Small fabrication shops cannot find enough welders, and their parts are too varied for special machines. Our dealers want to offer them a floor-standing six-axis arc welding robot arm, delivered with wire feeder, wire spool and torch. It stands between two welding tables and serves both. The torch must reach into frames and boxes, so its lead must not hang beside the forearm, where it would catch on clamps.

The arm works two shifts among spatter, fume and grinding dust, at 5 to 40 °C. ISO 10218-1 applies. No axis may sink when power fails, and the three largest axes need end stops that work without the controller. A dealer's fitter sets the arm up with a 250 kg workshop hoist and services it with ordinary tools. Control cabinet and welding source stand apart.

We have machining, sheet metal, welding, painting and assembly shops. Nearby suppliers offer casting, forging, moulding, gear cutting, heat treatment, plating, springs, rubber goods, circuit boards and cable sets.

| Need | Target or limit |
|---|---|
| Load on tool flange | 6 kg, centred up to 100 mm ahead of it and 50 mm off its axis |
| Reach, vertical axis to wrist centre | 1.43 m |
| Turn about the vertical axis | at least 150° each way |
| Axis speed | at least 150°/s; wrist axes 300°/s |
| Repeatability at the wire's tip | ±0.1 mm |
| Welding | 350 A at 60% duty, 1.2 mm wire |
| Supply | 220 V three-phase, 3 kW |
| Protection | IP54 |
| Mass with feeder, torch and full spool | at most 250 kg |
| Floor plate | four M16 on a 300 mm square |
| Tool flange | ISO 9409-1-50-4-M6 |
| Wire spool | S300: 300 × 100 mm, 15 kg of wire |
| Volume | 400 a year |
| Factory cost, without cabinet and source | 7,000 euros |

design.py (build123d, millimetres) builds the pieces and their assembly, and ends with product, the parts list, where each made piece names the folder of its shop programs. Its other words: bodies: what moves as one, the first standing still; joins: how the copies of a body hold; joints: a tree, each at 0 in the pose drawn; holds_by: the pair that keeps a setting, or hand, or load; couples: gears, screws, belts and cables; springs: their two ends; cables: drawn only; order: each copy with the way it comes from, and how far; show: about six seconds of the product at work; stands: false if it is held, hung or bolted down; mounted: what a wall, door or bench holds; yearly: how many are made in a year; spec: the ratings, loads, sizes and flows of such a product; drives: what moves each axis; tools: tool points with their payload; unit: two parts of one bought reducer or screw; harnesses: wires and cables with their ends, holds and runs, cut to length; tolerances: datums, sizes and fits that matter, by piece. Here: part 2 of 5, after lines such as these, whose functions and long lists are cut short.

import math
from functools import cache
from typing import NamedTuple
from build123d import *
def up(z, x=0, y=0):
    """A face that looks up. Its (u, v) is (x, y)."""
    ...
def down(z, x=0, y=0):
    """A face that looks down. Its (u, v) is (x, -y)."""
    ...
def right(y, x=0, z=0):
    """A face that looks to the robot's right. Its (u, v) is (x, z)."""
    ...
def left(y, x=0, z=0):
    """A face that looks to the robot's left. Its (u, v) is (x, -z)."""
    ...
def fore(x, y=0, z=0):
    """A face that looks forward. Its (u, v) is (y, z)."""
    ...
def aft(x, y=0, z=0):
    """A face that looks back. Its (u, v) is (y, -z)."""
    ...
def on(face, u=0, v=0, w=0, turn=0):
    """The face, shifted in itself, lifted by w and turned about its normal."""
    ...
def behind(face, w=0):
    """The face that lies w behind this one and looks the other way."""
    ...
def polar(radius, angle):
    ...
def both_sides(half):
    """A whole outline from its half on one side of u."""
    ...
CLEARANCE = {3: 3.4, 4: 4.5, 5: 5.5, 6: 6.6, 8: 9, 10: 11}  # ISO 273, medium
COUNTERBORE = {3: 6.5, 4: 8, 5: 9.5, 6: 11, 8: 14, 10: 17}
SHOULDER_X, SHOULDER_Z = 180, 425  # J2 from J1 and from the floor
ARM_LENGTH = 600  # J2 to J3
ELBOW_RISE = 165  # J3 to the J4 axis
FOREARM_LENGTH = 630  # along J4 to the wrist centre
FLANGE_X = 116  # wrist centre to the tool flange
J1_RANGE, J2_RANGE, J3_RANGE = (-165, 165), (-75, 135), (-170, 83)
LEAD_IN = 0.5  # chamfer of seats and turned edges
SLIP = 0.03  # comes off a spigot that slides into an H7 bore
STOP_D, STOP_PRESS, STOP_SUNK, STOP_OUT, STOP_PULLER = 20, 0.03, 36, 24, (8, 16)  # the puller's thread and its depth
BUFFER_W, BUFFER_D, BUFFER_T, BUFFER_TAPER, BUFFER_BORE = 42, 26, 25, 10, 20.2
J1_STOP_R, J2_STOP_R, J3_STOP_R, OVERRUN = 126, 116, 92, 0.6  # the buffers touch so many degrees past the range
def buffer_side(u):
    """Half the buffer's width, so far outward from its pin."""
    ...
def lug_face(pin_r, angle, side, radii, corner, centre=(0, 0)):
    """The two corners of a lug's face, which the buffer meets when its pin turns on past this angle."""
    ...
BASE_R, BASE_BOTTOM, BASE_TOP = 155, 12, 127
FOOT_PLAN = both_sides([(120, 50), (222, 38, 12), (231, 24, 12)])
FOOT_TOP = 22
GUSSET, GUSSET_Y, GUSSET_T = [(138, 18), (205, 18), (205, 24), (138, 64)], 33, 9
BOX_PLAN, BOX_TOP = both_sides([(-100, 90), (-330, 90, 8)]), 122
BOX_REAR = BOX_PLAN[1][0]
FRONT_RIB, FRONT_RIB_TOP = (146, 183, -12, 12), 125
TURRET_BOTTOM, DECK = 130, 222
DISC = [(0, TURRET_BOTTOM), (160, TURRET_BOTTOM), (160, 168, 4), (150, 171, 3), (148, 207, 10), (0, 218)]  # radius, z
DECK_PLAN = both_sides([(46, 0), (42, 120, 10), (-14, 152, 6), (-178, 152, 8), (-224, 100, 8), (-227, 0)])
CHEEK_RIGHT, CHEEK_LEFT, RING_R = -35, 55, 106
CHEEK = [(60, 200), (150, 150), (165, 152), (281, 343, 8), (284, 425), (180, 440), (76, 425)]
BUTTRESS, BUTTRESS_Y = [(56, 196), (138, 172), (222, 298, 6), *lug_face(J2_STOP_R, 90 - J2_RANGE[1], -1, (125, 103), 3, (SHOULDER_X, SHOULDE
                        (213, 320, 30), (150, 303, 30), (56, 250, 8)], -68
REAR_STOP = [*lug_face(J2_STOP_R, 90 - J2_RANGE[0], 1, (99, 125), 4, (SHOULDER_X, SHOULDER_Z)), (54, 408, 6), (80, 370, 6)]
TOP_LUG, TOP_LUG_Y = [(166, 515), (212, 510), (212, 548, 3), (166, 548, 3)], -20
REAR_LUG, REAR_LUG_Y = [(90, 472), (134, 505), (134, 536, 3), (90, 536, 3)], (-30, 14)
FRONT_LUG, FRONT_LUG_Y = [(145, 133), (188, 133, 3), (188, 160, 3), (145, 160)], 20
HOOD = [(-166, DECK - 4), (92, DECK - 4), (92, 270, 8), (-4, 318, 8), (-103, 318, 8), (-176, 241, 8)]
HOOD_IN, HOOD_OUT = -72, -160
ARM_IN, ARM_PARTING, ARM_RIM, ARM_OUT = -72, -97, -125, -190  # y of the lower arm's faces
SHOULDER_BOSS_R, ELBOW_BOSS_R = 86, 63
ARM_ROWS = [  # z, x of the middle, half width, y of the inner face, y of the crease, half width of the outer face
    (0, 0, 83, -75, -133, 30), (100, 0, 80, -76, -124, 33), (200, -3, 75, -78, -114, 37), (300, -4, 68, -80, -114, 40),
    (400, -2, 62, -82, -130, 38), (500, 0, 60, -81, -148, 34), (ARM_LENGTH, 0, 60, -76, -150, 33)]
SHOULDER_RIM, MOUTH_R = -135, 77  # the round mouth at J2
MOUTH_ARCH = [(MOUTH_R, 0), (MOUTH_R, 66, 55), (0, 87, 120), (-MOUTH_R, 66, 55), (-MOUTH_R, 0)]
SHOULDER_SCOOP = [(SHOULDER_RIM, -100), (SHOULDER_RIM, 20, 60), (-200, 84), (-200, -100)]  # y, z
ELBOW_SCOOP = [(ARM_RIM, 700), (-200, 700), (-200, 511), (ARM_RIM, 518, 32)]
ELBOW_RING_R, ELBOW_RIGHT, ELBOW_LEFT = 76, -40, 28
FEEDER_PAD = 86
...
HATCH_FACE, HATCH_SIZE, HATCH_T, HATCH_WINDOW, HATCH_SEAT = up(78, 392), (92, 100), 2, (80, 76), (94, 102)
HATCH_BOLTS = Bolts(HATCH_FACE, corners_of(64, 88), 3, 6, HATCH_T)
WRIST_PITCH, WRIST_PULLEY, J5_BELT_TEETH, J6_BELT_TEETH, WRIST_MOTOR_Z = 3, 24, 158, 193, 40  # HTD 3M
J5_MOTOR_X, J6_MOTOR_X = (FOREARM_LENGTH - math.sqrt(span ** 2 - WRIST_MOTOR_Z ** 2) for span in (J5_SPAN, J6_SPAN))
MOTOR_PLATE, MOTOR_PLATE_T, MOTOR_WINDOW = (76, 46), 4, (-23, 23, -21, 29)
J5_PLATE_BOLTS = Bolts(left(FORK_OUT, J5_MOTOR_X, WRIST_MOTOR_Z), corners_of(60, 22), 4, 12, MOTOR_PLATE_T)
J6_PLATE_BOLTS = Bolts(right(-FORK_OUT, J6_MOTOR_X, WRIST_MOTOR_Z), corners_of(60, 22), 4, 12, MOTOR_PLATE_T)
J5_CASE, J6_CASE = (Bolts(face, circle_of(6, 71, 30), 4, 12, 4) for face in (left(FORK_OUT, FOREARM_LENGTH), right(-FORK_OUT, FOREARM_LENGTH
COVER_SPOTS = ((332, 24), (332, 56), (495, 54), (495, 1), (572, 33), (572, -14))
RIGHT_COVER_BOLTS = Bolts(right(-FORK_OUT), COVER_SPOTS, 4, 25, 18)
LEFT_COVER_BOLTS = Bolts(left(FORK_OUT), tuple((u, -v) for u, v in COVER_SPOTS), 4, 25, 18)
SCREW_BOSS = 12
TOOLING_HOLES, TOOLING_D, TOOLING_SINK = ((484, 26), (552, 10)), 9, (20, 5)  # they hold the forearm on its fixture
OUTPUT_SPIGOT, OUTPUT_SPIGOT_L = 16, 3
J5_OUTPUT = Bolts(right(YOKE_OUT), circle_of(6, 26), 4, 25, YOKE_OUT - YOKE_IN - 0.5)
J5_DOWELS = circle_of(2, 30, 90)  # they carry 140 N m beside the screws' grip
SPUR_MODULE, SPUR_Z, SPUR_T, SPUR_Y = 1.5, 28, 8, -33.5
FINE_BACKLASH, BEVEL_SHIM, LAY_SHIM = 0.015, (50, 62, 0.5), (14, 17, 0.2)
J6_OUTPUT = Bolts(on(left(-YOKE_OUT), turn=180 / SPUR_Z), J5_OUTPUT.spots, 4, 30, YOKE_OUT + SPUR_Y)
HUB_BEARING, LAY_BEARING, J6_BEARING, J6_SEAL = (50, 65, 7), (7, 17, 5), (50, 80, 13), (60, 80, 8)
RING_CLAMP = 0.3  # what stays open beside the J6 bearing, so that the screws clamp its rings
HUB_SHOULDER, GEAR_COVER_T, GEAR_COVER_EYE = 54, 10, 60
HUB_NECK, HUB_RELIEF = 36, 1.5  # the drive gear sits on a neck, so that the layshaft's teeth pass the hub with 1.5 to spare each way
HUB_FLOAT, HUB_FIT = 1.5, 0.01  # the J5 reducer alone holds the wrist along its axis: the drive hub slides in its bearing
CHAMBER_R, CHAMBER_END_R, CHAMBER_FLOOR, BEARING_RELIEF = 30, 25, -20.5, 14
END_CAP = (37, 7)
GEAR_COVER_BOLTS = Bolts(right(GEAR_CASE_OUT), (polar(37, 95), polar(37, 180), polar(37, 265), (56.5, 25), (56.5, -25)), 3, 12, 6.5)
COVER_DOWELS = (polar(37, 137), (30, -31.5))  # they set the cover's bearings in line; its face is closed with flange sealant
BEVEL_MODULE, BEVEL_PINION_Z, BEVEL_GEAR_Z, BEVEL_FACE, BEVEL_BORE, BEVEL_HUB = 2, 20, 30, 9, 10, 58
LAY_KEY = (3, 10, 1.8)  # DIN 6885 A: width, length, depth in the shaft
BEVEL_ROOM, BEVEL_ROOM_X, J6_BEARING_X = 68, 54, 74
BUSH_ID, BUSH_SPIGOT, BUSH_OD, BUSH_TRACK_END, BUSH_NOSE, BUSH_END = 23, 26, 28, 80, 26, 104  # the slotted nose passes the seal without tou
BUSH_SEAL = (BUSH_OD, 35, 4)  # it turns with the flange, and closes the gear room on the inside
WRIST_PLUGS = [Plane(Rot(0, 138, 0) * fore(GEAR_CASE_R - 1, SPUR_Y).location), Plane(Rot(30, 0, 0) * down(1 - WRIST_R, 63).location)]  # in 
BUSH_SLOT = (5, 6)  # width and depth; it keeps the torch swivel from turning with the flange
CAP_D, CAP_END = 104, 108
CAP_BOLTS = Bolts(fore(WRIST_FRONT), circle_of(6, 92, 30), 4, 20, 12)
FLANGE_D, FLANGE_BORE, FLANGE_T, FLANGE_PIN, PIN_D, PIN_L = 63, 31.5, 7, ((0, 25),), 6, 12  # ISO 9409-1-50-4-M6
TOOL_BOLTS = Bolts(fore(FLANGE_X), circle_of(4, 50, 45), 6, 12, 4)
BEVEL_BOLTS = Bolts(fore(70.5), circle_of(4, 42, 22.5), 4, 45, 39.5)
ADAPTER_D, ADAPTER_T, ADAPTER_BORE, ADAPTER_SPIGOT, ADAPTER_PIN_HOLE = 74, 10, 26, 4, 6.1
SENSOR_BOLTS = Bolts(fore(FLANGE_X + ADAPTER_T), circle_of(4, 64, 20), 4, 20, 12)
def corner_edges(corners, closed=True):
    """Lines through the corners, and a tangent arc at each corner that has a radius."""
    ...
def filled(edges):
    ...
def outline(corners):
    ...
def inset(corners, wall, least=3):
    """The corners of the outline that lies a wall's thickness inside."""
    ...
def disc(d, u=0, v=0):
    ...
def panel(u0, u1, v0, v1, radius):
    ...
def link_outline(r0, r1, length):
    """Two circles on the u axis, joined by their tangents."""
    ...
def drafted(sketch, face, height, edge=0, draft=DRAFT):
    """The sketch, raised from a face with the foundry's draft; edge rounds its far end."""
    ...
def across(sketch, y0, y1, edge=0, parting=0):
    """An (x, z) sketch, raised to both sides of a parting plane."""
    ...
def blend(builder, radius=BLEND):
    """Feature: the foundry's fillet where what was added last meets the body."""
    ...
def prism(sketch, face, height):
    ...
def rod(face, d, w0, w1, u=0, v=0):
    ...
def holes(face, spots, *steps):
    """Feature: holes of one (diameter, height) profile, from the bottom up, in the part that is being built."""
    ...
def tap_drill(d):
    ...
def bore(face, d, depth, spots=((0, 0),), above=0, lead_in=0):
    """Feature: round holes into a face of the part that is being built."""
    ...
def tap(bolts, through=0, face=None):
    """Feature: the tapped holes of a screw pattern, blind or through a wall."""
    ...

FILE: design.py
def clear(bolts, sunk=0, face=None):
    """Feature: the clearance holes of a screw pattern, with counterbores or spot faces that are sunk deep."""
    head = [(COUNTERBORE[bolts.d], bolts.grip + w) for w in (0, sunk) if sunk]
    holes(face or bolts.face, bolts.spots, (CLEARANCE[bolts.d], 0), (CLEARANCE[bolts.d], bolts.grip), *head)


# ---------------------------------------------------------------- the skin: each link's outer body
@cache
def base_body():
    with BuildPart() as body:
        add(drafted(disc(2 * BASE_R), up(BASE_BOTTOM), BASE_TOP - BASE_BOTTOM, 2))
        add(drafted(outline(inset(BOX_PLAN, -1.5)), up(BASE_BOTTOM, -4), BOX_TOP - BASE_BOTTOM, 5))
        blend(body)
        foot = [drafted(outline(FOOT_PLAN), up(BASE_BOTTOM), FOOT_TOP - BASE_BOTTOM, 3), drafted(outline(FOOT_PLAN), down(BASE_BOTTOM), BASE_BOTTOM)]
        for y in (-GUSSET_Y, GUSSET_Y):
            rib = drafted(panel(GUSSET[0][0], GUSSET[1][0] - 1, y - GUSSET_T / 2, y + GUSSET_T / 2, 3), up(GUSSET[0][1]), 50)
            foot.append(rib & prism(outline(GUSSET), right(BASE_R), 2 * BASE_R))
        with PolarLocations(0, 4, 45):
            add(foot)
        add(drafted(panel(*FRONT_RIB, 8), up(BASE_BOTTOM), FRONT_RIB_TOP - BASE_BOTTOM, 2))
    return body.part


@cache
def turret_body():
    with BuildPart() as body:
        revolve(Plane.XZ * outline(DISC), Axis.Z)
        extrude(up(TURRET_BOTTOM) * outline(DECK_PLAN), DECK - TURRET_BOTTOM)
        add(across(outline(CHEEK), CHEEK_RIGHT + 2, CHEEK_LEFT - 1, 3))
        add(drafted(disc(2 * RING_R, SHOULDER_X, SHOULDER_Z), right(0), -CHEEK_RIGHT))
        add(drafted(disc(2 * RING_R, SHOULDER_X, -SHOULDER_Z), left(0), CHEEK_LEFT, 4))
        for lug in (BUTTRESS, REAR_STOP):
            add(across(outline(lug), BUTTRESS_Y, 6, 2))
        add(across(outline(TOP_LUG), TOP_LUG_Y, 3, 2))
        blend(body)
        add(across(outline(REAR_LUG), *REAR_LUG_Y, 2))
        add(across(outline(FRONT_LUG), -FRONT_LUG_Y, FRONT_LUG_Y, 2))
    return body.part


@cache
def hood_body():
    return drafted(outline(HOOD), right(HOOD_IN), HOOD_IN - HOOD_OUT)


def arm_loft(wall=0):
    """The six-sided tube of the lower arm, or the room inside it."""
    sections = []
    for z, x, half, inner, crease, flat in ARM_ROWS:
        side = [(half - 2, inner, 9), (half, ARM_PARTING), (half - 1.5, crease, 14), (flat, ARM_OUT, 12)]
        corners = [(x + c[0], *c[1:]) for c in side] + [(x - c[0], *c[1:]) for c in reversed(side)]
        sections.append(up(z) * Wire(corner_edges(inset(corners, wall) if wall else corners)))
    return Solid.make_loft(sections)


@cache
def arm_body():
    with BuildPart() as body:
        add(arm_loft())
        for z, radius, rim in ((0, SHOULDER_BOSS_R, SHOULDER_RIM), (ARM_LENGTH, ELBOW_BOSS_R, ARM_RIM)):
            add(across(disc(2 * radius, 0, z), rim, ARM_IN, parting=ARM_PARTING))
        for scoop in (SHOULDER_SCOOP, ELBOW_SCOOP):
            extrude(fore(0) * outline(scoop), 2 * SHOULDER_BOSS_R, both=True, mode=Mode.SUBTRACT)
    return body.part


@cache
def elbow_body():
    with BuildPart() as body:
        add(across(disc(2 * ELBOW_RING_R), ELBOW_RIGHT, ELBOW_LEFT))
        add(across(outline(ELBOW_WEB), ELBOW_WEB_Y, ELBOW_LEFT - 1))
        add(across(outline(ELBOW_BOX), -ELBOW_SIDE, ELBOW_SIDE))
        add(rod(fore(0, 0, ELBOW_RISE), 2 * BARREL_R, TOP_BOSSES[1], BARREL_X))
        blend(body)
        wing = panel(ELBOW_REAR - 5, WING_X + 5, -WING_HALF - 3, WING_HALF + 3, 8)
        add(drafted(wing, left(0, 0, ELBOW_RISE), WING_Y, 3))
        add(drafted(wing, right(0, 0, ELBOW_RISE), ELBOW_SIDE))  # the pad under the rear cover's right end
        add(across(panel(*BARREL_RIB, 3), -BARREL_RIB_Y, 3, 2))
        for x in TOP_BOSSES:
            add(across(panel(x - TOP_BOSS_W / 2, x + TOP_BOSS_W / 2, TOP_BOSS_Z - 20, TOP_BOSS_Z, 4), -TOP_BOSS_Y, TOP_BOSS_Y, 2))
            blend(body)
    return body.part


@cache
def side_cover_body():
    return drafted(outline(SIDE_COVER), right(-ELBOW_SIDE), -ELBOW_SIDE - SIDE_COVER_Y, 3)


def belt_outline(rim=0, retreat=0):
    """The arch of a forearm cheek and its cover, with the round nose about J5."""
    corners = inset([*BELT_TOP, *BELT_BOTTOM], rim)
    nose, radius = Vector(FOREARM_LENGTH - retreat, 0), WRIST_BOSS_R - rim
    top, tip, bottom = (nose + Vector(*polar(radius, a)) for a in (128 + rim / 2, 0, -134 - rim / 2))
    return filled([*corner_edges([(top.X, top.Y), *corners[1:-1], (bottom.X, bottom.Y)], closed=False), Edge.make_three_point_arc(bottom, tip, top)])


def oval(x, half, bottom, top, fullness):
    """A section across the forearm, widest at its middle: a circle at fullness 2, squarer above."""
    points = []
    for k in range(16):
        c, s = polar(1, 90 + k * 22.5)
        r = (abs(c) ** fullness + abs(s) ** fullness) ** (-1 / fullness)
        points.append(Vector(x, half * r * c, (top + bottom) / 2 + (top - bottom) / 2 * r * s))
    return Wire([Edge.make_spline(points, periodic=True, parameters=list(range(17)))])


@cache
def forearm_body():
    with BuildPart() as body:
        add(Solid.make_loft([oval(*row) for row in FOREARM_ROWS]))
        extrude(right(0) * outline(ARCH), FORK_OUT, both=True, mode=Mode.SUBTRACT)
        add(rod(fore(0), 2 * ROOT_R, ROOT_X, ROOT_END))
        half = Solid.make_loft([right(y) * belt_outline(rim).outer_wire() for y, rim in ((0, -2), (-FORK_OUT, 0))], ruled=True)
        add([half, half.mirror(Plane.XZ)])
        add(across(panel(*ZERO_LUG, 3), -3, ZERO_LUG_Y))
    return body.part


@cache
def belt_cover_body(wall=0):
    """The right belt cover's outside, or the room under it."""
    rows = [(h * (1 - wall / COVER_ROWS[-1][0]), rim + wall * (1 - rim / 30), retreat) for h, rim, retreat in COVER_ROWS]
    return Solid.make_loft([right(-FORK_OUT - h) * belt_outline(rim, retreat).outer_wire() for h, rim, retreat in rows])


@cache
def wrist_body():
    with BuildPart() as body:
        add(drafted(disc(2 * WRIST_R), aft(WRIST_FRONT), WRIST_FRONT - WRIST_BACK, 5))
        add(drafted(link_outline(GEAR_CASE_R, GEAR_CASE_END_R, LAYSHAFT_X), left(GEAR_CASE_OUT), GEAR_CASE_IN - GEAR_CASE_OUT, 12))
        add(drafted(link_outline(YOKE_R, YOKE_R + 3, WRIST_BACK + 4), right(YOKE_OUT), YOKE_OUT - YOKE_IN, 4))
    return body.part


# ---------------------------------------------------------------- castings
def box_of(size, radius):
    return panel(-size[0] / 2, size[0] / 2, -size[1] / 2, size[1] / 2, radius)


def grease_port(face, depth):
    bore(face, PLUG_D, PLUG_THREAD, above=3)
    bore(face, PLUG_D - 1, PLUG_THREAD + 2)
    bore(face, GREASE_WAY, depth)


def stop_socket(face):
    """Feature: the bored socket of a stop pin."""
    bore(face, STOP_D, STOP_SUNK, lead_in=LEAD_IN)


def dowel_holes(face, spots, depth=DOWEL[1] / 2, d=DOWEL[0]):
    """Feature: reamed holes with a lead-in."""
    bore(face, d, depth, spots, lead_in=0.3)


def drive_seats(seat, reducer, grease_d, seal, motor, servo):
    """Feature: the bores of a reducer, its grease room, the lip seal and the motor's pilot, all on one axis."""
    bore(seat, reducer.pilot, reducer.back + 1, lead_in=1)
    bore(seat, grease_d, reducer.back + GREASE_ROOM)
    bore(motor, servo.pilot, servo.pilot_h + 0.5, lead_in=1)
    bore(on(motor, w=-servo.pilot_h - 0.5), seal[1], seal[2], lead_in=LEAD_IN)
    bore(motor, seal[1] - 2 * SEAL_SHOULDER, (motor.origin - seat.origin).length)


def drain_rib():
    return panel(J1_REDUCER.output / 2 - 4, WELL_R + 6, -DRAIN_RIB / 2, DRAIN_RIB / 2, 3).rotate(Axis.Z, DRAIN_ANGLE)


@cache
def base_outside():
    with BuildPart() as well:
        add(drafted(disc(2 * WELL_R), down(BASE_TOP + 1), BASE_TOP + 1 - WELL_FLOOR, 5))
        add(drafted(disc(J1_HUB), up(WELL_FLOOR - 1), J1_HUB_TOP - WELL_FLOOR + 1), mode=Mode.SUBTRACT)
        for plan, top in ((outline(J1_STOP_LUG), J1_STOP_TOP), (panel(*J1_STOP_FOOT, 6), J1_STOP_FOOT_TOP), (drain_rib(), DRAIN_Z + DRAIN_RIB / 2)):
            add(drafted(plan, up(WELL_FLOOR - 1), top - WELL_FLOOR + 1), mode=Mode.SUBTRACT)
    with BuildPart() as outside:
        add(base_body())
        add(well.part, mode=Mode.SUBTRACT)
        for seat in (disc(2 * BOTTOM_R + 3), box_of((2 * BASE_R, 2 * BOX_PLAN[0][1]), 1).moved(Pos(-BASE_R, 0))):
            add(drafted(seat, up(0), BASE_BOTTOM), mode=Mode.SUBTRACT)
    return outside.part


@cache
def base_room():
    """The cellar under the J1 hub and the connector box, with their ribs and bosses."""
    cellar = up(BASE_BOTTOM)
    half = BOX_PLAN[0][1] - BASE_WALL
    with BuildPart() as room:
        add(drafted(disc(2 * CELLAR_R), cellar, CELLAR_TOP - BASE_BOTTOM, 6))
        add(drafted(panel(-200, -100, 1 - half, half - 1, 12), cellar, CELLAR_TOP - BASE_BOTTOM - 1, 6))
        add(drafted(panel(BOX_REAR + BASE_WALL, -BASE_R - 2, -half, half, 14), cellar, BOX_TOP - BASE_WALL - BASE_BOTTOM, 6))
        add(drafted(disc(J1_REDUCER.output), down(CELLAR_TOP + 1), CELLAR_TOP + 1 - J1_HUB_BOTTOM), mode=Mode.SUBTRACT)
        add([drafted(panel(*BASE_RIB, 3), on(down(CELLAR_TOP + 1), turn=45 + 90 * k), CELLAR_TOP - BASE_RIB_Z) - rod(cellar, J1_REDUCER.output + 8, 0, BASE_TOP)
            for k in range(4)], mode=Mode.SUBTRACT)
        add([drafted(disc(24, u, v), down(BOX_TOP), BOX_TOP - BASE_BOTTOM + 1) for u, v in BOTTOM_BOLTS.spots], mode=Mode.SUBTRACT)
        add(drafted(drain_rib(), on(down(CELLAR_TOP + 1), turn=-2 * DRAIN_ANGLE), CELLAR_TOP + 1 - J1_HUB_BOTTOM), mode=Mode.SUBTRACT)
        for bolt, ceiling in ((BASE_CLIP, BOX_TOP - BASE_WALL), (EARTH_BOLT, CELLAR_TOP)):
            drop = ceiling + 1 - bolt.face.origin.Z
            add(drafted(disc(18, *bolt.spots[0]), on(bolt.face, w=-drop), drop), mode=Mode.SUBTRACT)
        add(drafted(box_of(LID_WINDOW, 8), on(LID_FACE, w=-BASE_WALL - 1), 3 * BASE_WALL))
    return room.part


def make_base():
    outside, room = base_outside(), base_room()
    with BuildPart() as base:
        add(outside)
        add(room, mode=Mode.SUBTRACT)
        split(bisect_by=PLATE_FACE, keep=Keep.BOTTOM)
        extrude(PLATE_FACE * box_of(PLATE_WINDOW, 6), -2 * BASE_WALL, mode=Mode.SUBTRACT)
        bore(up(J1_HUB_TOP), J1_REDUCER.output, J1_HUB_TOP - J1_OUTPUT.face.origin.Z, lead_in=LEAD_IN)
        bore(up(J1_HUB_TOP), TUBE_OD, J1_HUB_TOP - J1_HUB_BOTTOM)
        bore(TUBE_BOLTS.face, TUBE_OD + 2 * RING_GROOVE[1], RING_GROOVE[0])
        bore(behind(J1_OUTPUT.face), *J1_SUMP)
        bore(J1_DRAIN, PLUG_D, PLUG_THREAD, above=3)
        bore(J1_DRAIN, PLUG_D - 1, DRAIN_L)
        extrude(up(FRONT_RIB_TOP) * panel(*J1_ZERO), -J1_ZERO_DEPTH, mode=Mode.SUBTRACT)
        bore(up(FOOT_TOP), ZERO_D, FOOT_TOP, FLOOR_PINS)
        bore(FRAME_EARTH.face, FRAME_EARTH_SEAT, 0, FRAME_EARTH.spots, FOOT_TOP)
        tap(FRAME_EARTH, ANCHOR_SEAT)
        bore(up(ANCHOR_SEAT), ANCHOR_D, ANCHOR_SEAT, ANCHORS)
        bore(up(ANCHOR_SEAT), ANCHOR_SEAT_D, 0, ANCHORS, above=FOOT_TOP)
        clear(J1_OUTPUT)
        tap(JACK_BOLTS, FOOT_TOP)
        tap(LID_BOLTS, BASE_WALL)
        for bolts in (TUBE_BOLTS, BOTTOM_BOLTS, PLATE_THREADS, BASE_CLIP, EARTH_BOLT):
            tap(bolts)
    return base.part


@cache
def turret_rooms():
    """What cores leave open: the skirt, the gear room, and the pocket between the front ribs."""
    floor, height = up(TURRET_BOTTOM - 10), TURRET_CEILING - TURRET_BOTTOM + 10
    with BuildPart() as skirt:
        add(drafted(outline(inset(DECK_PLAN, TURRET_WALL, 6)), floor, height))
        add(drafted(disc(2 * (DISC[3][0] - TURRET_WALL)), floor, height - 12, 5))
        bore(up(DECK), TURRET_HUB, DECK)
        bore(J1_MOTOR, PINION_ROOM + 2 * TURRET_WALL, DECK)
        bore(J1_MOTOR, SERVO_130.pilot + 16, 16)
        bore(J1_MOTOR, 24, 26, J1_MOTOR_BOLTS.spots)
        bore(J1_STOP, STOP_PAD + 2, DECK, above=10)
        bore(up(DECK), 18, 20, HOOD_BOLTS.spots[:1])
        extrude(SPOOL_BOLTS.face * box_of((96, 130), 5), -20, mode=Mode.SUBTRACT)
    gears = drafted(disc(GEAR_ROOM + 3), floor, GEAR_ROOM_TOP - floor.origin.Z, 5)
    pocket = prism(outline(FRONT_POCKET), right(FRONT_POCKET_Y[1]), FRONT_POCKET_Y[1] - FRONT_POCKET_Y[0])
    return skirt.part, gears, pocket - revolve(Plane.XZ * outline(DISC), Axis.Z)


@cache
def turret_outside():
    with BuildPart() as outside:
        add(turret_body())
        add(drafted(outline(SIDE_POCKET), right(BUTTRESS_Y), -BUTTRESS_Y).mirror(right(BUTTRESS_Y)), mode=Mode.SUBTRACT)
        add(drafted(outline(LEFT_POCKET), right(CHEEK_LEFT), CHEEK_LEFT), mode=Mode.SUBTRACT)
        add(drafted(disc(J2_MOTOR_ROOM + 2), right(CHEEK_LEFT, SHOULDER_X, SHOULDER_Z), CHEEK_LEFT - J2_MOTOR.origin.Y - 2, 3), mode=Mode.SUBTRACT)
    return outside.part


def make_turret():
    outside, rooms = turret_outside(), turret_rooms()
    with BuildPart() as turret:
        add(outside)
        add(rooms, mode=Mode.SUBTRACT)
        bore(J1_SEAT, J1_REDUCER.flange + 2, 0, above=10)
        bore(J1_SEAT, J1_REDUCER.pilot, J1_REDUCER.back + 1, lead_in=1)
        bore(up(DECK), TUBE_SEAL[1], TUBE_SEAL[2], lead_in=LEAD_IN)
        bore(up(DECK), TUBE_HOLE, DECK - GEAR_ROOM_TOP)
        bore(J1_MOTOR, SERVO_130.pilot, SERVO_130.pilot_h + 0.5, lead_in=1)
        bore(J1_MOTOR, PINION_ROOM, DECK - PINION_FLOOR)
        bore(J2_SEAT, 2 * RING_R - 8, 0, above=CHEEK_RIGHT - BUTTRESS_Y)
        bore(J2_MOTOR, J2_MOTOR_ROOM - 8, 0, above=3)
        drive_seats(J2_SEAT, J2_REDUCER, J2_GREASE_D, J2_SEAL, J2_MOTOR, SERVO_130)
        stop_socket(J1_STOP)
        extrude(down(FRONT_LUG[0][1]) * panel(*J1_ZERO), -J1_ZERO_DEPTH, mode=Mode.SUBTRACT)
        bore(J2_SEAT, ZERO_D, REAR_LUG_Y[1] - CHEEK_RIGHT, [J2_ZERO])
        for bolts in (J1_CASE, J1_MOTOR_BOLTS, J2_CASE, J2_MOTOR_BOLTS, HOOD_BOLTS, BRACKET_BOLTS, SPOOL_BOLTS, *EYE_BOLTS):
            tap(bolts)
        tap(SIDE_CLIP, TURRET_WALL + 2)
        for bolts in (DECK_CLIP, GUARD_BOLTS[1]):
            tap(bolts, DECK - TURRET_CEILING)
        bore(J1_PLUG, PLUG_D, DECK - GEAR_ROOM_TOP)
        grease_port(J2_PLUG, RING_R - J2_GREASE_D / 2)
    return turret.part


@cache
def hood_casting():
    room = [(c[0], max(c[1], DECK + HOOD_FLOOR), 5) for c in inset(HOOD, HOOD_WALL)]
    with BuildPart() as casting:
        add(hood_body())
        add(drafted(panel(*HOOD_PAD[:2], HOOD_PAD[2] - 8, HOOD_PAD[2], 2), right(HOOD_IN), HOOD_IN - HOOD_PAD[3]))
        add(drafted(outline(room), right(HOOD_IN), HOOD_IN - HOOD_OUT - HOOD_WALL, 2), mode=Mode.SUBTRACT)
        add([drafted(disc(SCREW_BOSS, u, -v), behind(HOOD_CLAMP.face, 1), HOOD_BOSS - 1) for u, v in CLAMP_SPOTS])
        add(drafted(panel(*HOOD_EAR[:2], -DECK - HOOD_FLOOR, -HOOD[0][1], 2), left(HOOD_IN), HOOD_EAR[2] - HOOD_IN))
    return casting.part


def make_hood():
    casting = hood_casting()
    with BuildPart() as hood:
        add(casting)
        split(bisect_by=up(DECK), keep=Keep.TOP)
        clear(HOOD_BOLTS, 3)
        tap(HOOD_CLAMP, HOOD_BOSS)
        bore(HOOD_PORT, CONDUIT_GLAND, HOOD_WALL + 1, above=1)
        bore(up(HOOD_PAD[2], *HOOD_BREATHER), HOOD_PAD_HOLE, 12)
    return hood.part


def arm_mouth():
    """The round mouth of the shoulder, from its floor out through the tube's facets."""
    mouth = filled([*corner_edges(MOUTH_ARCH, closed=False), Edge.make_three_point_arc(MOUTH_ARCH[-1], (0, -MOUTH_R), MOUTH_ARCH[0])])
    return drafted(mouth, right(SHOULDER_FLOOR), SHOULDER_FLOOR - ARM_OUT + 10)


@cache
def arm_room():
    """The duct through the lower arm, its mouth at the shoulder and its recess at the elbow."""
    with BuildPart() as room:
        add(arm_loft(ARM_WALL))
        for z, radius, floor in ((0, SHOULDER_BOSS_R, SHOULDER_FLOOR), (ARM_LENGTH, ELBOW_BOSS_R, ELBOW_FLOOR)):
            bore(right(floor, 0, z), 2 * radius, 30)
        for stop in ARM_STOPS:
            bore(stop, STOP_PAD, STOP_SUNK + STOP_PAD_T)
        add([arm_mouth(), rod(right(ELBOW_FLOOR, 0, ARM_LENGTH), ELBOW_RECESS, 0, ELBOW_FLOOR - ARM_RIM + 0.5)])
    return room.part


@cache
def arm_outside():
    return arm_body().fuse(*[drafted(disc(d), on(face, w=-10), 10) for faces, d in ((ARM_STOPS, STOP_PAD), (ARM_ZEROS, ZERO_PAD)) for face in faces])


def make_lower_arm():
    outside, room = arm_outside(), arm_room()
    with BuildPart() as arm:
        add(outside)
        add(room, mode=Mode.SUBTRACT)
        for bolts, reducer, floor in ARM_ENDS:
            web = bolts.face.origin.Y - floor
            bore(left(ARM_IN, 0, bolts.face.origin.Z), reducer.output, ARM_IN - bolts.face.origin.Y, lead_in=LEAD_IN)
            clear(bolts, web - bolts.grip + 1)
            bore(bolts.face, PLUG_D, 0, above=web + 1)
            holes(behind(bolts.face), [(0, 0)], (PLUG_D, -GREASE_CUP[1] - 3), (GREASE_CUP[0], -GREASE_CUP[1]), (GREASE_CUP[0], 0))
        for stop, zero in zip(ARM_STOPS, ARM_ZEROS):
            stop_socket(stop)
            bore(zero, ZERO_D, ZERO_DEPTH)
        for clamp in ARM_CLAMPS:
            clear(clamp)
    return arm.part


@cache
def elbow_rooms():
    """The gear box with its belt room and windows, and the pocket between the two ribs."""
    front, roof = ((*c[:2], 6) for c in inset(ELBOW_BOX, ELBOW_WALL)[3:5])
    with BuildPart() as room:
        extrude(right(ELBOW_SIDE - SIDE_WALL) * outline([*SIDE_WINDOW[:2], front, roof, (ROOM_BACK, *roof[1:])]), 2 * ELBOW_SIDE - SIDE_WALL - COVER_FRAME)
        extrude(fore(ELBOW_REAR - 12, 0, ELBOW_RISE) * panel(*BELT_ROOM, 20), WING_X - WING_WALL - ELBOW_REAR + 12)
        add(rod(J4_SEAT, J4_REDUCER.pilot - 3, WING_X - BARREL_X, 12))
        extrude(right(0) * outline(SIDE_WINDOW), ELBOW_SIDE + 4)
    return room.part, prism(outline(RIB_POCKET), right(RIB_POCKET_Y[1]), RIB_POCKET_Y[1] - RIB_POCKET_Y[0])

def stop_rib():
    """The arch between the two places where the J3 buffer stops."""
    ends = [lug_face(J3_STOP_R, angle - 90, side, radii, 0) for angle, side, radii in ((J3_RANGE[1], 1, (40, 160)), (J3_RANGE[0], -1, (160, 40)))]
    return ((disc(2 * J3_STOP_RIB[1]) - disc(2 * J3_STOP_RIB[0])) & outline([c[:2] for face in ends for c in face])).face()


@cache
def elbow_outside():
    with BuildPart() as outside:
        add(elbow_body())
        add(across(stop_rib(), J3_STOP_Y, 3))
        add(across(panel(*J3_ZERO_LUG, 6), J3_ZERO_LUG_Y, 3))
        add(drafted(disc(J3_MOTOR_ROOM + 2), right(ELBOW_LEFT), ELBOW_LEFT - J3_MOTOR.origin.Y - 2, 3), mode=Mode.SUBTRACT)
    return outside.part


def make_elbow_housing():
    outside, rooms = elbow_outside(), elbow_rooms()
    with BuildPart() as elbow:
        add(outside)
        add(rooms, mode=Mode.SUBTRACT)
        extrude(REAR_BOLTS.face * panel(*REAR_SEAT), 10, mode=Mode.SUBTRACT)
        extrude(J4_PLATE_BOLTS.face * panel(*J4_PLATE_SEAT), 10, mode=Mode.SUBTRACT)
        extrude(FEEDER_PLATE_BOLTS.face * panel(*FEEDER_PAD_CUT), J3_STOP_RIB[1] - FEEDER_PAD, mode=Mode.SUBTRACT)
        bore(J3_SEAT, 2 * ELBOW_RING_R + 1, 0, above=ELBOW_RIGHT - J3_STOP_Y)
        bore(J3_SEAT, ZERO_D, ELBOW_LEFT - ELBOW_RIGHT, [J3_ZERO])
        bore(up(ELBOW_RISE + BARREL_R, J4_ZERO[0]), WRIST_ZERO_D, ZERO_DEPTH, above=1)
        bore(J3_MOTOR, J3_MOTOR_ROOM - 8, 0, above=3)
        drive_seats(J3_SEAT, J3_REDUCER, J3_GREASE_D, J3_SEAL, J3_MOTOR, SERVO_80)
        bore(J4_SEAT, J4_REDUCER.pilot, J4_REDUCER.back + 1, lead_in=LEAD_IN)
        bore(J4_PLATE_BOLTS.face, J4_MOTOR_HOLE, WING_WALL)
        for bolts in (J3_CASE, J3_MOTOR_BOLTS, J4_CASE, REAR_BOLTS, FEEDER_PLATE_BOLTS, J4_PLATE_BOLTS, SIDE_COVER_BOLTS):
            tap(bolts)
        bore(ELBOW_EXIT, BRANCH_GLAND, SIDE_WALL)
        grease_port(J3_PLUG, ELBOW_RING_R - J3_GREASE_D / 2)
    return elbow.part


@cache
def side_cover_casting():
    face, depth = SIDE_COVER_BOLTS.face, -ELBOW_SIDE - SIDE_COVER_Y - COVER_WALL
    with BuildPart() as casting:
        add(side_cover_body())
        add([drafted(outline(room), face, depth, 2) for room in SIDE_COVER_ROOMS], mode=Mode.SUBTRACT)
        add([drafted(disc(SCREW_BOSS + 1, u, -v), behind(face, -depth - 1), depth + 1) for u, v in SIDE_COVER_BOLTS.spots])
    return casting.part


def make_side_cover():
    casting = side_cover_casting()
    with BuildPart() as cover:
        add(casting)
        clear(SIDE_COVER_BOLTS, 10)
        bore(ELBOW_PORT, CONDUIT_GLAND, COVER_WALL + 1)
    return cover.part


@cache
def forearm_room():
    """The root's hollow, the motor bay with its two windows, and the way between the beams."""
    seat = on(J4_OUTPUT.face, w=J4_OUTPUT.grip)
    with BuildPart() as bay:
        extrude(right(0) * outline(BAY), BAY_Y, both=True)
        extrude(up(0) * outline(both_sides([(296, 22), (319, 22), (328, BAY_Y + 1), (470, BAY_Y + 1)])), 100, mode=Mode.INTERSECT)
        bore(right(-FORK_OUT, *TIE_BAR), TIE_BAR_D, 2 * FORK_OUT)
        bore(TIE_HORN, TIE_BAR_D - 1, 0, above=TIE_HORN_L)
        extrude(HATCH_FACE * box_of(HATCH_WINDOW, 8), 12, both=True)
    with BuildPart() as room:
        extrude(up(0) * outline(TUNNEL), 120, both=True)
        extrude(right(0) * outline(FORK_GAP), FORK_OUT, both=True, mode=Mode.INTERSECT)
        add(rod(seat, ROOT_ROOM, 0, ROOT_ROOM_END - seat.origin.X) - prism(panel(BAY[1][0], 400, -60, 60, 1), up(BAY_FLOOR[0]), 60))
        add(bay.part)
        extrude(right(0, FOREARM_LENGTH) * (disc(FORK_RING[1]) - disc(FORK_RING[0])), FORK_IN + FORK_RING[2], both=True)
        add([rod(KEY_HOLE_FACE, KEY_HOLE_D, -10, 2, u, v) for u, v in KEY_HOLES])
        extrude(right(0, J6_MOTOR_X, WRIST_MOTOR_Z) * panel(*MOTOR_WINDOW, 4), FORK_OUT + 4)
        extrude(right(0, J5_MOTOR_X, WRIST_MOTOR_Z) * panel(*MOTOR_WINDOW, 4), -FORK_OUT - 4)
    return room.part


def make_forearm():
    body, room = forearm_body(), forearm_room()
    with BuildPart() as forearm:
        add(body)
        add(room, mode=Mode.SUBTRACT)
        bore(aft(ROOT_X), J4_REDUCER.output, J4_OUTPUT.face.origin.X - ROOT_X, lead_in=LEAD_IN)
        bore(aft(ROOT_X), J4_REDUCER.hollow, ROOT_END - ROOT_X)
        chamfer(forearm.faces().filter_by(Axis.X).sort_by(Axis.X)[0].outer_wire().edges(), 2 * LEAD_IN)
        clear(J4_OUTPUT)
        extrude(HATCH_FACE * box_of(HATCH_SEAT, 9), 10, mode=Mode.SUBTRACT)
        tap(HATCH_BOLTS, 8)
        bore(up(ROOT_R, J4_ZERO[1]), WRIST_ZERO_D, ZERO_DEPTH, above=1)
        bore(left(FORK_OUT, FOREARM_LENGTH, J5_ZERO), WRIST_ZERO_D, FORK_OUT - FORK_IN)
        for x, z in TOOLING_HOLES:
            for cheek in (left(FORK_OUT, x, z), right(-FORK_OUT, x, z)):
                holes(cheek, [(0, 0)], (TOOLING_D, -FORK_OUT), (TOOLING_D, -TOOLING_SINK[1] - 3.3), (TOOLING_SINK[0], -TOOLING_SINK[1]), (TOOLING_SINK[0], 0))
        for bolts in (J5_CASE, J6_CASE):
            bore(bolts.face, WRIST_REDUCER.pilot, FORK_OUT - FORK_IN, lead_in=LEAD_IN)
        for bolts in (J5_CASE, J6_CASE, J5_PLATE_BOLTS, J6_PLATE_BOLTS, LEFT_COVER_BOLTS, RIGHT_COVER_BOLTS):
            tap(bolts)
    return forearm.part


@cache
def belt_cover_room():
    height = COVER_ROWS[-1][0]
    return belt_cover_body(COVER_WALL) - [drafted(disc(SCREW_BOSS + 1, u, -v), behind(RIGHT_COVER_BOLTS.face, -height), height + 3) for u, v in COVER_SPOTS]


@cache
def belt_cover_casting():
    with BuildPart() as casting:
        add(belt_cover_body())
        add(belt_cover_room(), mode=Mode.SUBTRACT)
    return casting.part


@cache
def make_right_belt_cover():
    casting = belt_cover_casting()
    with BuildPart() as cover:
        add(casting)
        clear(RIGHT_COVER_BOLTS, COVER_ROWS[-1][0])
    return cover.part


def make_left_belt_cover():
    other = make_right_belt_cover()
    with BuildPart() as cover:
        mirror(other, Plane.XZ)
    return cover.part


def make_wrist_housing():
    body, mouth, front = wrist_body(), GEAR_COVER_BOLTS.face, CAP_BOLTS.face
    with BuildPart() as wrist:
        add(body)
        extrude(mouth * link_outline(GEAR_CASE_R + 1, GEAR_CASE_END_R + 1, LAYSHAFT_X), WRIST_R, mode=Mode.SUBTRACT)
        extrude(mouth * link_outline(CHAMBER_R, CHAMBER_END_R, LAYSHAFT_X), GEAR_CASE_OUT - CHAMBER_FLOOR, mode=Mode.SUBTRACT)
        bore(right(CHAMBER_FLOOR), END_CAP[0], GEAR_CASE_IN - CHAMBER_FLOOR)
        bore(right(CHAMBER_FLOOR, LAYSHAFT_X), LAY_BEARING[1], LAY_BEARING[2], lead_in=LEAD_IN)
        bore(right(CHAMBER_FLOOR, LAYSHAFT_X), BEARING_RELIEF, LAY_BEARING[2] + 0.5)
        bore(front, J6_BEARING[1], WRIST_FRONT - J6_BEARING_X, lead_in=LEAD_IN)
        bore(front, BEVEL_ROOM, WRIST_FRONT - BEVEL_ROOM_X)
        bore(front, BUSH_SPIGOT, WRIST_FRONT - WRIST_BACK + 1)
        bore(left(YOKE_OUT), OUTPUT_SPIGOT, OUTPUT_SPIGOT_L + 1, lead_in=LEAD_IN)
        clear(J5_OUTPUT, 2)
        dowel_holes(left(YOKE_OUT), J5_DOWELS)
        dowel_holes(mouth, COVER_DOWELS)
        for face in (left(YOKE_OUT, J5_ZERO), down(-WRIST_R, J6_ZERO[0])):
            bore(face, WRIST_ZERO_D, ZERO_DEPTH)
        grease_port(WRIST_PLUGS[0], GEAR_CASE_R - CHAMBER_R)
        grease_port(WRIST_PLUGS[1], WRIST_R - BEVEL_ROOM / 2)
        tap(GEAR_COVER_BOLTS)
        tap(CAP_BOLTS)
    return wrist.part


def make_gear_cover():
    face = down(0)
    with BuildPart() as cover:
        extrude(link_outline(GEAR_CASE_R, GEAR_CASE_END_R, LAYSHAFT_X), GEAR_COVER_T)
        bore(face, HUB_BEARING[1], HUB_BEARING[2] + 0.1, lead_in=LEAD_IN)
        bore(face, GEAR_COVER_EYE, GEAR_COVER_T)
        bore(on(face, LAYSHAFT_X), LAY_BEARING[1], LAY_BEARING[2] + LAY_SHIM[2], lead_in=LEAD_IN)
        bore(on(face, LAYSHAFT_X), BEARING_RELIEF, LAY_BEARING[2] + 0.7)
        clear(GEAR_COVER_BOLTS, GEAR_COVER_T, up(0))
        dowel_holes(face, [(u, -v) for u, v in COVER_DOWELS], GEAR_COVER_T, DOWEL_SLIP)
    return cover.part


# ---------------------------------------------------------------- turned pieces: steps (diameter, z at its end) from z = 0, outside and inside
J4_PULLEY_L = J4_PULLEY_BOLTS.face.origin.X - J4_PULLEY_END
FLANGE_L = FLANGE_X - BEVEL_BOLTS.face.origin.X - RING_CLAMP
TUBE_L = TUBE_TOP - J1_HUB_BOTTOM + TUBE_FLANGE_T
CAP_X = J6_BEARING_X + J6_BEARING[2]
HUB_L = YOKE_OUT + SPUR_Y - SPUR_T
LAY_GEAR = CHAMBER_FLOOR - SPUR_Y + LAY_BEARING[2]
SPUR_OD = SPUR_MODULE * (SPUR_Z + 2)
CABLE_TUBE = [(TUBE_FLANGE, TUBE_FLANGE_T), (TUBE_OD - SLIP, TUBE_L)], [(TUBE_ID, TUBE_L - GROMMET_T), (GROMMET_D, None)]
CENTRE_GEAR = [(J1_MODULE * (J1_GEAR_Z + 2), J1_GEAR_T)], [(J1_INPUT_PILOT, None)]
PINION = [(PINION_HUB, PINION_L - PINION_FACE), (J1_MODULE * (J1_PINION_Z + 2), PINION_L)], [(SERVO_130.shaft, None)]
SPOOL_AXLE = [(AXLE_COLLAR, AXLE_COLLAR_T), (AXLE_D, AXLE_L)], []
STOP_PIN = [(STOP_D + STOP_PRESS, STOP_SUNK + STOP_OUT)], []
J4_PULLEY = ([(round(J4_LARGE * J4_PITCH / math.pi - 2 * HTD[J4_PITCH][0], 2), J4_PULLEY_RIM), (J4_PULLEY_NECK, J4_PULLEY_L - J4_PULLEY_BOLTS.grip),
    (J4_PULLEY_FLANGE, J4_PULLEY_L + 2)],
             [(J4_REDUCER.hollow + 2, J4_PULLEY_L), (J4_INPUT, None)])
GUIDE_TUBE = [(GUIDE_FLANGE, GUIDE_FLANGE_T), (GUIDE_OD, GUIDE_END - GUIDE_BOLTS.face.origin.X + GUIDE_FLANGE_T)], [(GUIDE_ID, None)]
DRIVE_HUB = [(HUB_SHOULDER, YOKE_OUT + GEAR_CASE_OUT - HUB_BEARING[2] - HUB_FLOAT), (HUB_BEARING[0] - HUB_FIT, HUB_L - HUB_RELIEF),
    (HUB_NECK, HUB_L), (OUTPUT_SPIGOT - SLIP, HUB_L + OUTPUT_SPIGOT_L)], [(OUTPUT_SPIGOT, OUTPUT_SPIGOT_L + 0.5), (11, None)]
DRIVE_GEAR = [(SPUR_OD, SPUR_T)], [(OUTPUT_SPIGOT, None)]
LAY_SEAT = LAY_BEARING[0] + 0.005  # k5
LAYSHAFT = [(LAY_SEAT, LAY_BEARING[2]), (BEVEL_BORE + 0.02, LAY_GEAR), (SPUR_OD, LAY_GEAR + SPUR_T), (9.5, LAY_GEAR + SPUR_T + 1),
            (LAY_SEAT, LAY_GEAR + SPUR_T + 1 + LAY_BEARING[2])], []
TOOL_FLANGE = [(J6_BEARING[0], FLANGE_L - FLANGE_X + CAP_X), (J6_SEAL[0], FLANGE_L - FLANGE_T), (FLANGE_D, FLANGE_L)], [BUSH_SEAL[1:], (FLANGE_BORE, None)]
BEARING_CAP = [(J6_BEARING[1] - SLIP, WRIST_FRONT + RING_CLAMP - CAP_X), (CAP_D, CAP_END - CAP_X)], [(BEVEL_ROOM, CAP_END - CAP_X - J6_SEAL[2]), (J6_SEAL[1], None)]
GUIDE_BUSH = [(BUSH_SPIGOT + 0.06, BEVEL_ROOM_X - WRIST_BACK), (BUSH_OD, BUSH_TRACK_END - WRIST_BACK), (BUSH_NOSE, BUSH_END - WRIST_BACK)], [(BUSH_ID, None)]
TORCH_ADAPTER = [(FLANGE_BORE - SLIP, ADAPTER_SPIGOT), (ADAPTER_D, ADAPTER_SPIGOT + ADAPTER_T)], [(ADAPTER_BORE, None)]


def stepped(steps, length, inside=False, edge=LEAD_IN):
    """The (radius, z) line of a stepped shaft or bore, with every outer edge chamfered."""
    line, way, z0 = [], -1 if inside else 1, 0
    for k, (d, z1) in enumerate(steps):
        r, z1 = d / 2, z1 or length
        opens = [not 0 <= n < len(steps) or way * (d - steps[n][0]) > 2 * edge + 0.2 for n in (k - 1, k + 1)]
        line += [(r - way * edge, z0), (r, z0 + edge)] if opens[0] else [(r, z0)]
        line += [(r, z1 - edge), (r - way * edge, z1)] if opens[1] else [(r, z1)]
        z0 = z1
    return line


def half_section(outside, inside):
    length = outside[-1][1]
    return Plane.XZ * outline(stepped(outside, length) + (stepped(inside, length, True)[::-1] if inside else [(0, length), (0, 0)]))


def flank(module, teeth, radius, backlash):
    """Half the angle that an involute tooth of 20 degrees spans at this radius."""
    base = module * teeth / 2 * math.cos(math.radians(20))
    involute = lambda a: math.tan(a) - a
    return math.degrees((math.pi / 2 - backlash / module) / teeth + involute(math.radians(20)) - involute(math.acos(min(base / radius, 1))))


def gear_outline(module, teeth, backlash=BACKLASH):
    pitch = module * teeth / 2
    root, tip = pitch - 1.25 * module, pitch + module
    start = max(root, pitch * math.cos(math.radians(20)))
    radii, foot, edges = [start + (tip - start) * (k / 5) ** 1.5 for k in range(6)], flank(module, teeth, start, backlash), []
    for k in range(teeth):
        a = k * 360 / teeth
        rise, fall = ([Vector(polar(r, a + s * flank(module, teeth, r, backlash))) for r in radii] for s in (-1, 1))
        feet = [polar(root, b) for b in (a - foot, a + foot, a + 360 / teeth - foot)]
        edges += [Edge.make_spline(rise), Edge.make_line(rise[-1], fall[-1]), Edge.make_spline(fall[::-1]), Edge.make_line(*feet[1:])]
        if start > root:
            edges += [Edge.make_line(feet[0], rise[0]), Edge.make_line(fall[0], feet[1])]
    return filled(edges)


def keyway(shaft, width, height):
    return outline([(0, -width / 2), (shaft / 2 + height, -width / 2), (shaft / 2 + height, width / 2), (0, width / 2)])


def pulley_outline(pitch, teeth):
    """An HTD pulley: round-bottomed grooves in its rim."""
    land, _, depth, radius = HTD[pitch]
    rim = teeth * pitch / (2 * math.pi) - land
    middle = rim - depth - 0.15 + radius
    mouth, edges = math.sqrt(rim ** 2 - radius ** 2), []
    for k in range(teeth):
        spot = lambda u, v, n=k: Vector(u, v).rotate(Axis.Z, n * 360 / teeth)
        edges += [Edge.make_line(spot(mouth, -radius), spot(middle, -radius)),
            Edge.make_three_point_arc(spot(middle, -radius), spot(middle - radius, 0), spot(middle, radius)),
                  Edge.make_line(spot(middle, radius), spot(mouth, radius)),
                      Edge.make_three_point_arc(spot(mouth, radius), spot(rim, 0, k + 0.5), spot(mouth, -radius, k + 1))]
    return filled(edges)


def make_cable_tube():
    with BuildPart() as tube:
        revolve(half_section(*CABLE_TUBE), Axis.Z)
        clear(TUBE_BOLTS, face=down(TUBE_FLANGE_T))
    return tube.part


def make_centre_gear():
    with BuildPart() as gear:
        revolve(half_section(*CENTRE_GEAR), Axis.Z)
        extrude(gear_outline(J1_MODULE, J1_GEAR_Z), J1_GEAR_T, mode=Mode.INTERSECT)
        clear(J1_GEAR_BOLTS, face=up(0))
    return gear.part


def make_pinion():
    with BuildPart() as pinion:
        revolve(half_section(*PINION), Axis.Z)
        extrude(gear_outline(J1_MODULE, J1_PINION_Z), PINION_L, mode=Mode.INTERSECT)
        extrude(keyway(SERVO_130.shaft, SERVO_130.key[0], SERVO_130.key[1] + 0.3), PINION_L, mode=Mode.SUBTRACT)
    return pinion.part


def axle_flat(play=0):
    """What is cut from the axle's end, so that the brake washer cannot turn."""
    return panel(AXLE_FLAT[0] + play, AXLE_D, -AXLE_D * 0.6, AXLE_D * 0.6, 6)


def make_spool_axle():
    with BuildPart() as axle:
        revolve(half_section(*SPOOL_AXLE), Axis.Z)
        extrude(up(AXLE_L) * axle_flat(), -AXLE_FLAT[1], mode=Mode.SUBTRACT)
        tap(AXLE_BOLTS, AXLE_COLLAR_T, down(0))
        tap(BRAKE_SCREW)
    return axle.part


@cache
def make_stop_pin():
    with BuildPart() as pin:
        revolve(half_section(*STOP_PIN), Axis.Z)
        Hole(tap_drill(STOP_PULLER[0]) / 2)  # it also vents the socket
        bore(up(STOP_SUNK + STOP_OUT), *STOP_PULLER)
    return pin.part


def buffer_outline():
    u = BUFFER_D / 2
    return outline(both_sides([(-u, buffer_side(-u), 3), (u - 2, buffer_side(u - 2), 3), (u, STOP_D / 2 - 2)]))


@cache
def make_stop_buffer():
    with BuildPart() as buffer:
        extrude(buffer_outline(), BUFFER_T)
        Hole(BUFFER_BORE / 2)
    return buffer.part


def make_j4_pulley():
    with BuildPart() as pulley:
        revolve(half_section(*J4_PULLEY), Axis.Z)
        extrude(disc(J4_PULLEY_FLANGE) - pulley_outline(J4_PITCH, J4_LARGE), J4_PULLEY_RIM, mode=Mode.SUBTRACT)
        clear(J4_PULLEY_BOLTS, face=down(J4_PULLEY_L))
    return pulley.part


def make_guide_tube():
    with BuildPart() as tube:
        revolve(half_section(*GUIDE_TUBE), Axis.Z)
        clear(GUIDE_BOLTS, face=down(GUIDE_FLANGE_T))
    return tube.part


def make_drive_hub():
    with BuildPart() as hub:
        revolve(half_section(*DRIVE_HUB), Axis.Z)
        clear(J6_OUTPUT, face=up(0))
    return hub.part


def make_drive_gear():
    with BuildPart() as gear:
        revolve(half_section(*DRIVE_GEAR), Axis.Z)
        extrude(gear_outline(SPUR_MODULE, SPUR_Z, FINE_BACKLASH), SPUR_T, mode=Mode.INTERSECT)
        clear(J6_OUTPUT, face=up(0))
    return gear.part


LAY_KEY_SEAT = Plane((BEVEL_BORE / 2 - LAY_KEY[2], 0, (LAY_BEARING[2] + LAY_GEAR) / 2), (0, 0, 1), (1, 0, 0))


def make_layshaft():
    with BuildPart() as shaft:
        revolve(half_section(*LAYSHAFT), Axis.Z)
        extrude(gear_outline(SPUR_MODULE, SPUR_Z, FINE_BACKLASH), LAYSHAFT[0][-1][1], mode=Mode.INTERSECT)
        with BuildSketch(LAY_KEY_SEAT):
            SlotOverall(LAY_KEY[1], LAY_KEY[0])
        extrude(amount=LAY_KEY[0], mode=Mode.SUBTRACT)
    return shaft.part


FLANGE_ZERO = right(-FLANGE_D / 2, 0, FLANGE_L - FLANGE_X + J6_ZERO[1])


def make_tool_flange():
    with BuildPart() as flange:
        revolve(half_section(*TOOL_FLANGE), Axis.Z)
        tap(TOOL_BOLTS, face=up(FLANGE_L))
        bore(up(FLANGE_L), PIN_D, PIN_L / 2 + 1, FLANGE_PIN)
        bore(FLANGE_ZERO, WRIST_ZERO_D, ZERO_DEPTH, above=1)
        clear(BEVEL_BOLTS, FLANGE_T, up(-RING_CLAMP))
    return flange.part


def make_bearing_cap():
    with BuildPart() as cap:
        revolve(half_section(*BEARING_CAP), Axis.Z)
        clear(CAP_BOLTS, CAP_END - CAP_X, up(WRIST_FRONT - CAP_X))
    return cap.part


def make_guide_bush():
    with BuildPart() as bush:
        revolve(half_section(*GUIDE_BUSH), Axis.Z)
        extrude(up(BUSH_END - WRIST_BACK) * box_of((BUSH_OD + 10, BUSH_SLOT[0]), 1), -BUSH_SLOT[1], mode=Mode.SUBTRACT)
    return bush.part


def make_torch_adapter():
    with BuildPart() as adapter:
        revolve(half_section(*TORCH_ADAPTER), Axis.Z)
        clear(TOOL_BOLTS, ADAPTER_T, up(ADAPTER_SPIGOT))
        bore(up(ADAPTER_SPIGOT + ADAPTER_T), ADAPTER_PIN_HOLE, ADAPTER_T, FLANGE_PIN)
        tap(SENSOR_BOLTS, ADAPTER_T, up(ADAPTER_SPIGOT + ADAPTER_T))
    return adapter.part


# ---------------------------------------------------------------- pieces cut from sheet
def make_bottom_cover():
    half = BOX_PLAN[0][1] - 3
    with BuildPart() as cover:
        with BuildSketch():
            Circle(BOTTOM_R)
            add(outline(both_sides([(0, half), (BOX_REAR + 2, half, 8)])))
        extrude(amount=BOTTOM_T)
        clear(BOTTOM_BOLTS, face=up(0))
    return cover.part


def make_connector_plate():
    with BuildPart() as plate:
        with BuildSketch():
            RectangleRounded(*PLATE_SIZE, 6)
            with Locations(*SOCKET_SPOTS):
                RectangleRounded(*SOCKET_CUT, 2, mode=Mode.SUBTRACT)
        extrude(amount=PLATE_T)
        clear(PLATE_BOLTS, face=up(0))
        tap(SOCKET_BOLTS, PLATE_T, up(PLATE_T))
        tap(PLATE_EARTH, PLATE_T, down(0))
        extrude(up(0, *WELD_SOCKET) * (disc(WELD_SOCKET_D) + keyway(WELD_SOCKET_D, *WELD_NOTCH)), PLATE_T, mode=Mode.SUBTRACT)
        bore(up(PLATE_T), FITTING_D, PLATE_T, [GAS_INLET])
    return plate.part


def make_connector_gasket():
    with BuildPart() as gasket:
        with BuildSketch():
            RectangleRounded(*PLATE_SIZE, 6)
            RectangleRounded(*PLATE_WINDOW, 6, mode=Mode.SUBTRACT)
        extrude(amount=GASKET_T)
        clear(PLATE_BOLTS, face=up(0))
    return gasket.part


def make_lid_gasket():
    with BuildPart() as gasket:
        with BuildSketch():
            RectangleRounded(*LID_SIZE, 8)
            RectangleRounded(*LID_WINDOW, 8, mode=Mode.SUBTRACT)
        extrude(amount=LID_FOAM_T)
        clear(LID_BOLTS, face=up(0))
    return gasket.part


def make_battery_lid():
    with BuildPart() as lid:
        extrude(box_of(LID_SIZE, 8), LID_T)
        clear(LID_BOLTS, face=up(0))
        bore(up(LID_T), CLEARANCE[3], LID_T, BOARD_HOLES)
    return lid.part


def make_forearm_hatch():
    with BuildPart() as hatch:
        extrude(box_of(HATCH_SIZE, 8), HATCH_T)
        clear(HATCH_BOLTS, face=up(0))
    return hatch.part


def make_battery_board():
    with BuildPart() as board:
        extrude(box_of(BOARD_SIZE, 3), BOARD_T)
        bore(up(BOARD_T), 3.2, BOARD_T, BOARD_HOLES)
        bore(up(BOARD_T), PEG_D, BOARD_T, [(CELL_X + u, y + v) for y in CELL_ROWS for u, v in HOLDER_PEGS])
    return board.part


def flange_corners(flange, width, start):
    """The flat part of a flange in the frame of its root, from so far outside the plate's edge."""
    tip = -start - flange.length
    return [(0, -start), *[(u, -start - v, r) for u, v, r in flange.notch], (0, tip, 3), (width, tip, 3), (width, -start)]


def folded(plate):
    """A plate with its bends and flanges, in its place."""
    t, r = plate.t, plate.radius
    with BuildPart(mode=Mode.PRIVATE) as sheet:
        add(prism(outline(plate.corners), up(0), t))
        for flange in plate.flanges:
            root, width = plate.root(flange)
            axis = Axis((0, 0, t / 2 + flange.way * (r + t / 2)), (-flange.way, 0, 0))
            bend = Solid.revolve(right(0) * outline([(0, 0), (width, 0), (width, t), (0, t)]), 90, axis)
            leaf = prism(outline(flange_corners(flange, width, 0)), up(0), t).rotate(axis, 90)
            add([bend.moved(root), leaf.moved(root)])
    return sheet.part.solid().moved(plate.face.location)


def make_harness_bracket():
    plate = folded(BRACKET)
    with BuildPart() as bracket:
        add(plate)
        clear(BRACKET_BOLTS)
        for bolts in (TRUNK_CLIP, BRANCH_CLIP, GUARD_BOLTS[0]):
            tap(bolts, BRACKET_T)
    return bracket.part

def make_harness_guard():
    plate = folded(GUARD)
    with BuildPart() as guard:
        add(plate)
        for bolts in GUARD_BOLTS:
            clear(bolts)
    return guard.part


def make_spool_bracket():
    plate = folded(SPOOL_PLATE)
    with BuildPart() as bracket:
        add(plate)
        clear(SPOOL_BOLTS)
        clear(AXLE_BOLTS)
        bore(CONDUIT_START, FITTING_D, SPOOL_PLATE_T)
    return bracket.part


def make_brake_washer():
    with BuildPart() as washer:
        extrude(disc(BRAKE_WASHER[0]), BRAKE_WASHER[1])
        extrude(disc(AXLE_D + HUB_PLAY) - axle_flat(HUB_PLAY / 2), BRAKE_WASHER[1], mode=Mode.SUBTRACT)
    return washer.part


def make_brake_spring():
    with BuildPart() as spring:
        extrude(disc(BRAKE_SPRING["outer"]), BRAKE_SPRING["fitted_length"])
        Hole(BRAKE_SPRING["outer"] / 2 - BRAKE_SPRING["wire"])
    return spring.part


def make_tube_grommet():
    with BuildPart() as grommet:
        with BuildSketch():
            Circle((GROMMET_D + GROMMET_SQUEEZE) / 2)
            Circle(GROMMET_BORE / 2, mode=Mode.SUBTRACT)
            Rectangle(GROMMET_D, GROMMET_SLIT, align=(Align.MIN, Align.CENTER), mode=Mode.SUBTRACT)
        extrude(amount=GROMMET_T)
    return grommet.part


def make_pinion_washer():
    with BuildPart() as washer:
        extrude(disc(END_WASHER[1]), END_WASHER[2])
        Hole(END_WASHER[0] / 2)
    return washer.part


def make_brake_felt():
    with BuildPart() as felt:
        extrude(disc(AXLE_COLLAR), FELT_T)
        Hole((AXLE_D + HUB_PLAY) / 2)
    return felt.part


def saddle_outline(height, cable, offset=0):
    """A bar with a round-topped notch that presses a cable on to the face under it."""
    r, half = cable / 2, CLAMP_L / 2
    corners = [(offset + r, r - 0.4), (offset + r, 0), (half, 0), (half, height, 1), (-half, height, 1), (-half, 0), (offset - r, 0), (offset - r, r - 0.4)]
    return filled([*corner_edges(corners, closed=False), Edge.make_three_point_arc(corners[-1], (offset, cable - 0.4), corners[0])])


def make_cable_clamp():
    with BuildPart() as clamp:
        extrude(Plane.XZ * saddle_outline(CLAMP_H, LINER_D, CLAMP_OFFSET), CLAMP_W / 2, both=True)
        clear(HOOD_CLAMP, face=up(0))
    return clamp.part


def make_conduit_holder():
    with BuildPart() as holder:
        extrude(Plane.XZ * saddle_outline(HOLDER_H, CONDUIT_D), CLAMP_W / 2, both=True)
        tap(ARM_CLAMPS[0], face=down(0))
    return holder.part


def make_rear_cover():
    with BuildPart() as cover:
        extrude(panel(*REAR_COVER, 8), REAR_COVER_T)
        Hole(GUIDE_OD / 2 + 0.15)
        clear(REAR_BOLTS, face=up(0))
        tap(GUIDE_BOLTS, REAR_COVER_T, up(REAR_COVER_T))
    return cover.part


def motor_plate(shape, bolts, servo):
    """A plate that carries a motor, and slides in slots to tension its belt."""
    with BuildPart() as plate:
        with BuildSketch():
            add(shape)
            Circle(servo.pilot / 2 + 0.1, mode=Mode.SUBTRACT)
            with Locations(*bolts.spots):
                SlotCenterToCenter(BELT_SLOT, CLEARANCE[bolts.d], mode=Mode.SUBTRACT)
        extrude(amount=bolts.grip)
        bore(on(up(bolts.grip), turn=90), servo.screw, bolts.grip, servo.holes)
    return plate.part


def make_j4_motor_plate():
    return motor_plate(panel(*J4_PLATE, 6), J4_PLATE_BOLTS, SERVO_60)


def make_wrist_motor_plate():
    return motor_plate(box_of(MOTOR_PLATE, 8), J6_PLATE_BOLTS, SERVO_40)


def make_feeder_bracket():
    with BuildPart() as bracket:
        extrude(outline(FEEDER_PLATE), FEEDER_PLATE_T)
        extrude(up(0, *TIE_EAR) * box_of(TIE_SLOT, 2), FEEDER_PLATE_T, mode=Mode.SUBTRACT)
        clear(FEEDER_PLATE_BOLTS, face=on(FEEDER_PLATE_BOLTS.face, w=-FEEDER_PAD))
        bore(on(FEEDER_SEAT, w=-FEEDER_PAD), SLEEVE_D + 0.5, FEEDER_PLATE_T, FEEDER_BOLTS.spots)
        tap(FEEDER_CLIP, FEEDER_PLATE_T, on(FEEDER_CLIP.face, w=-FEEDER_PAD))
    return bracket.part
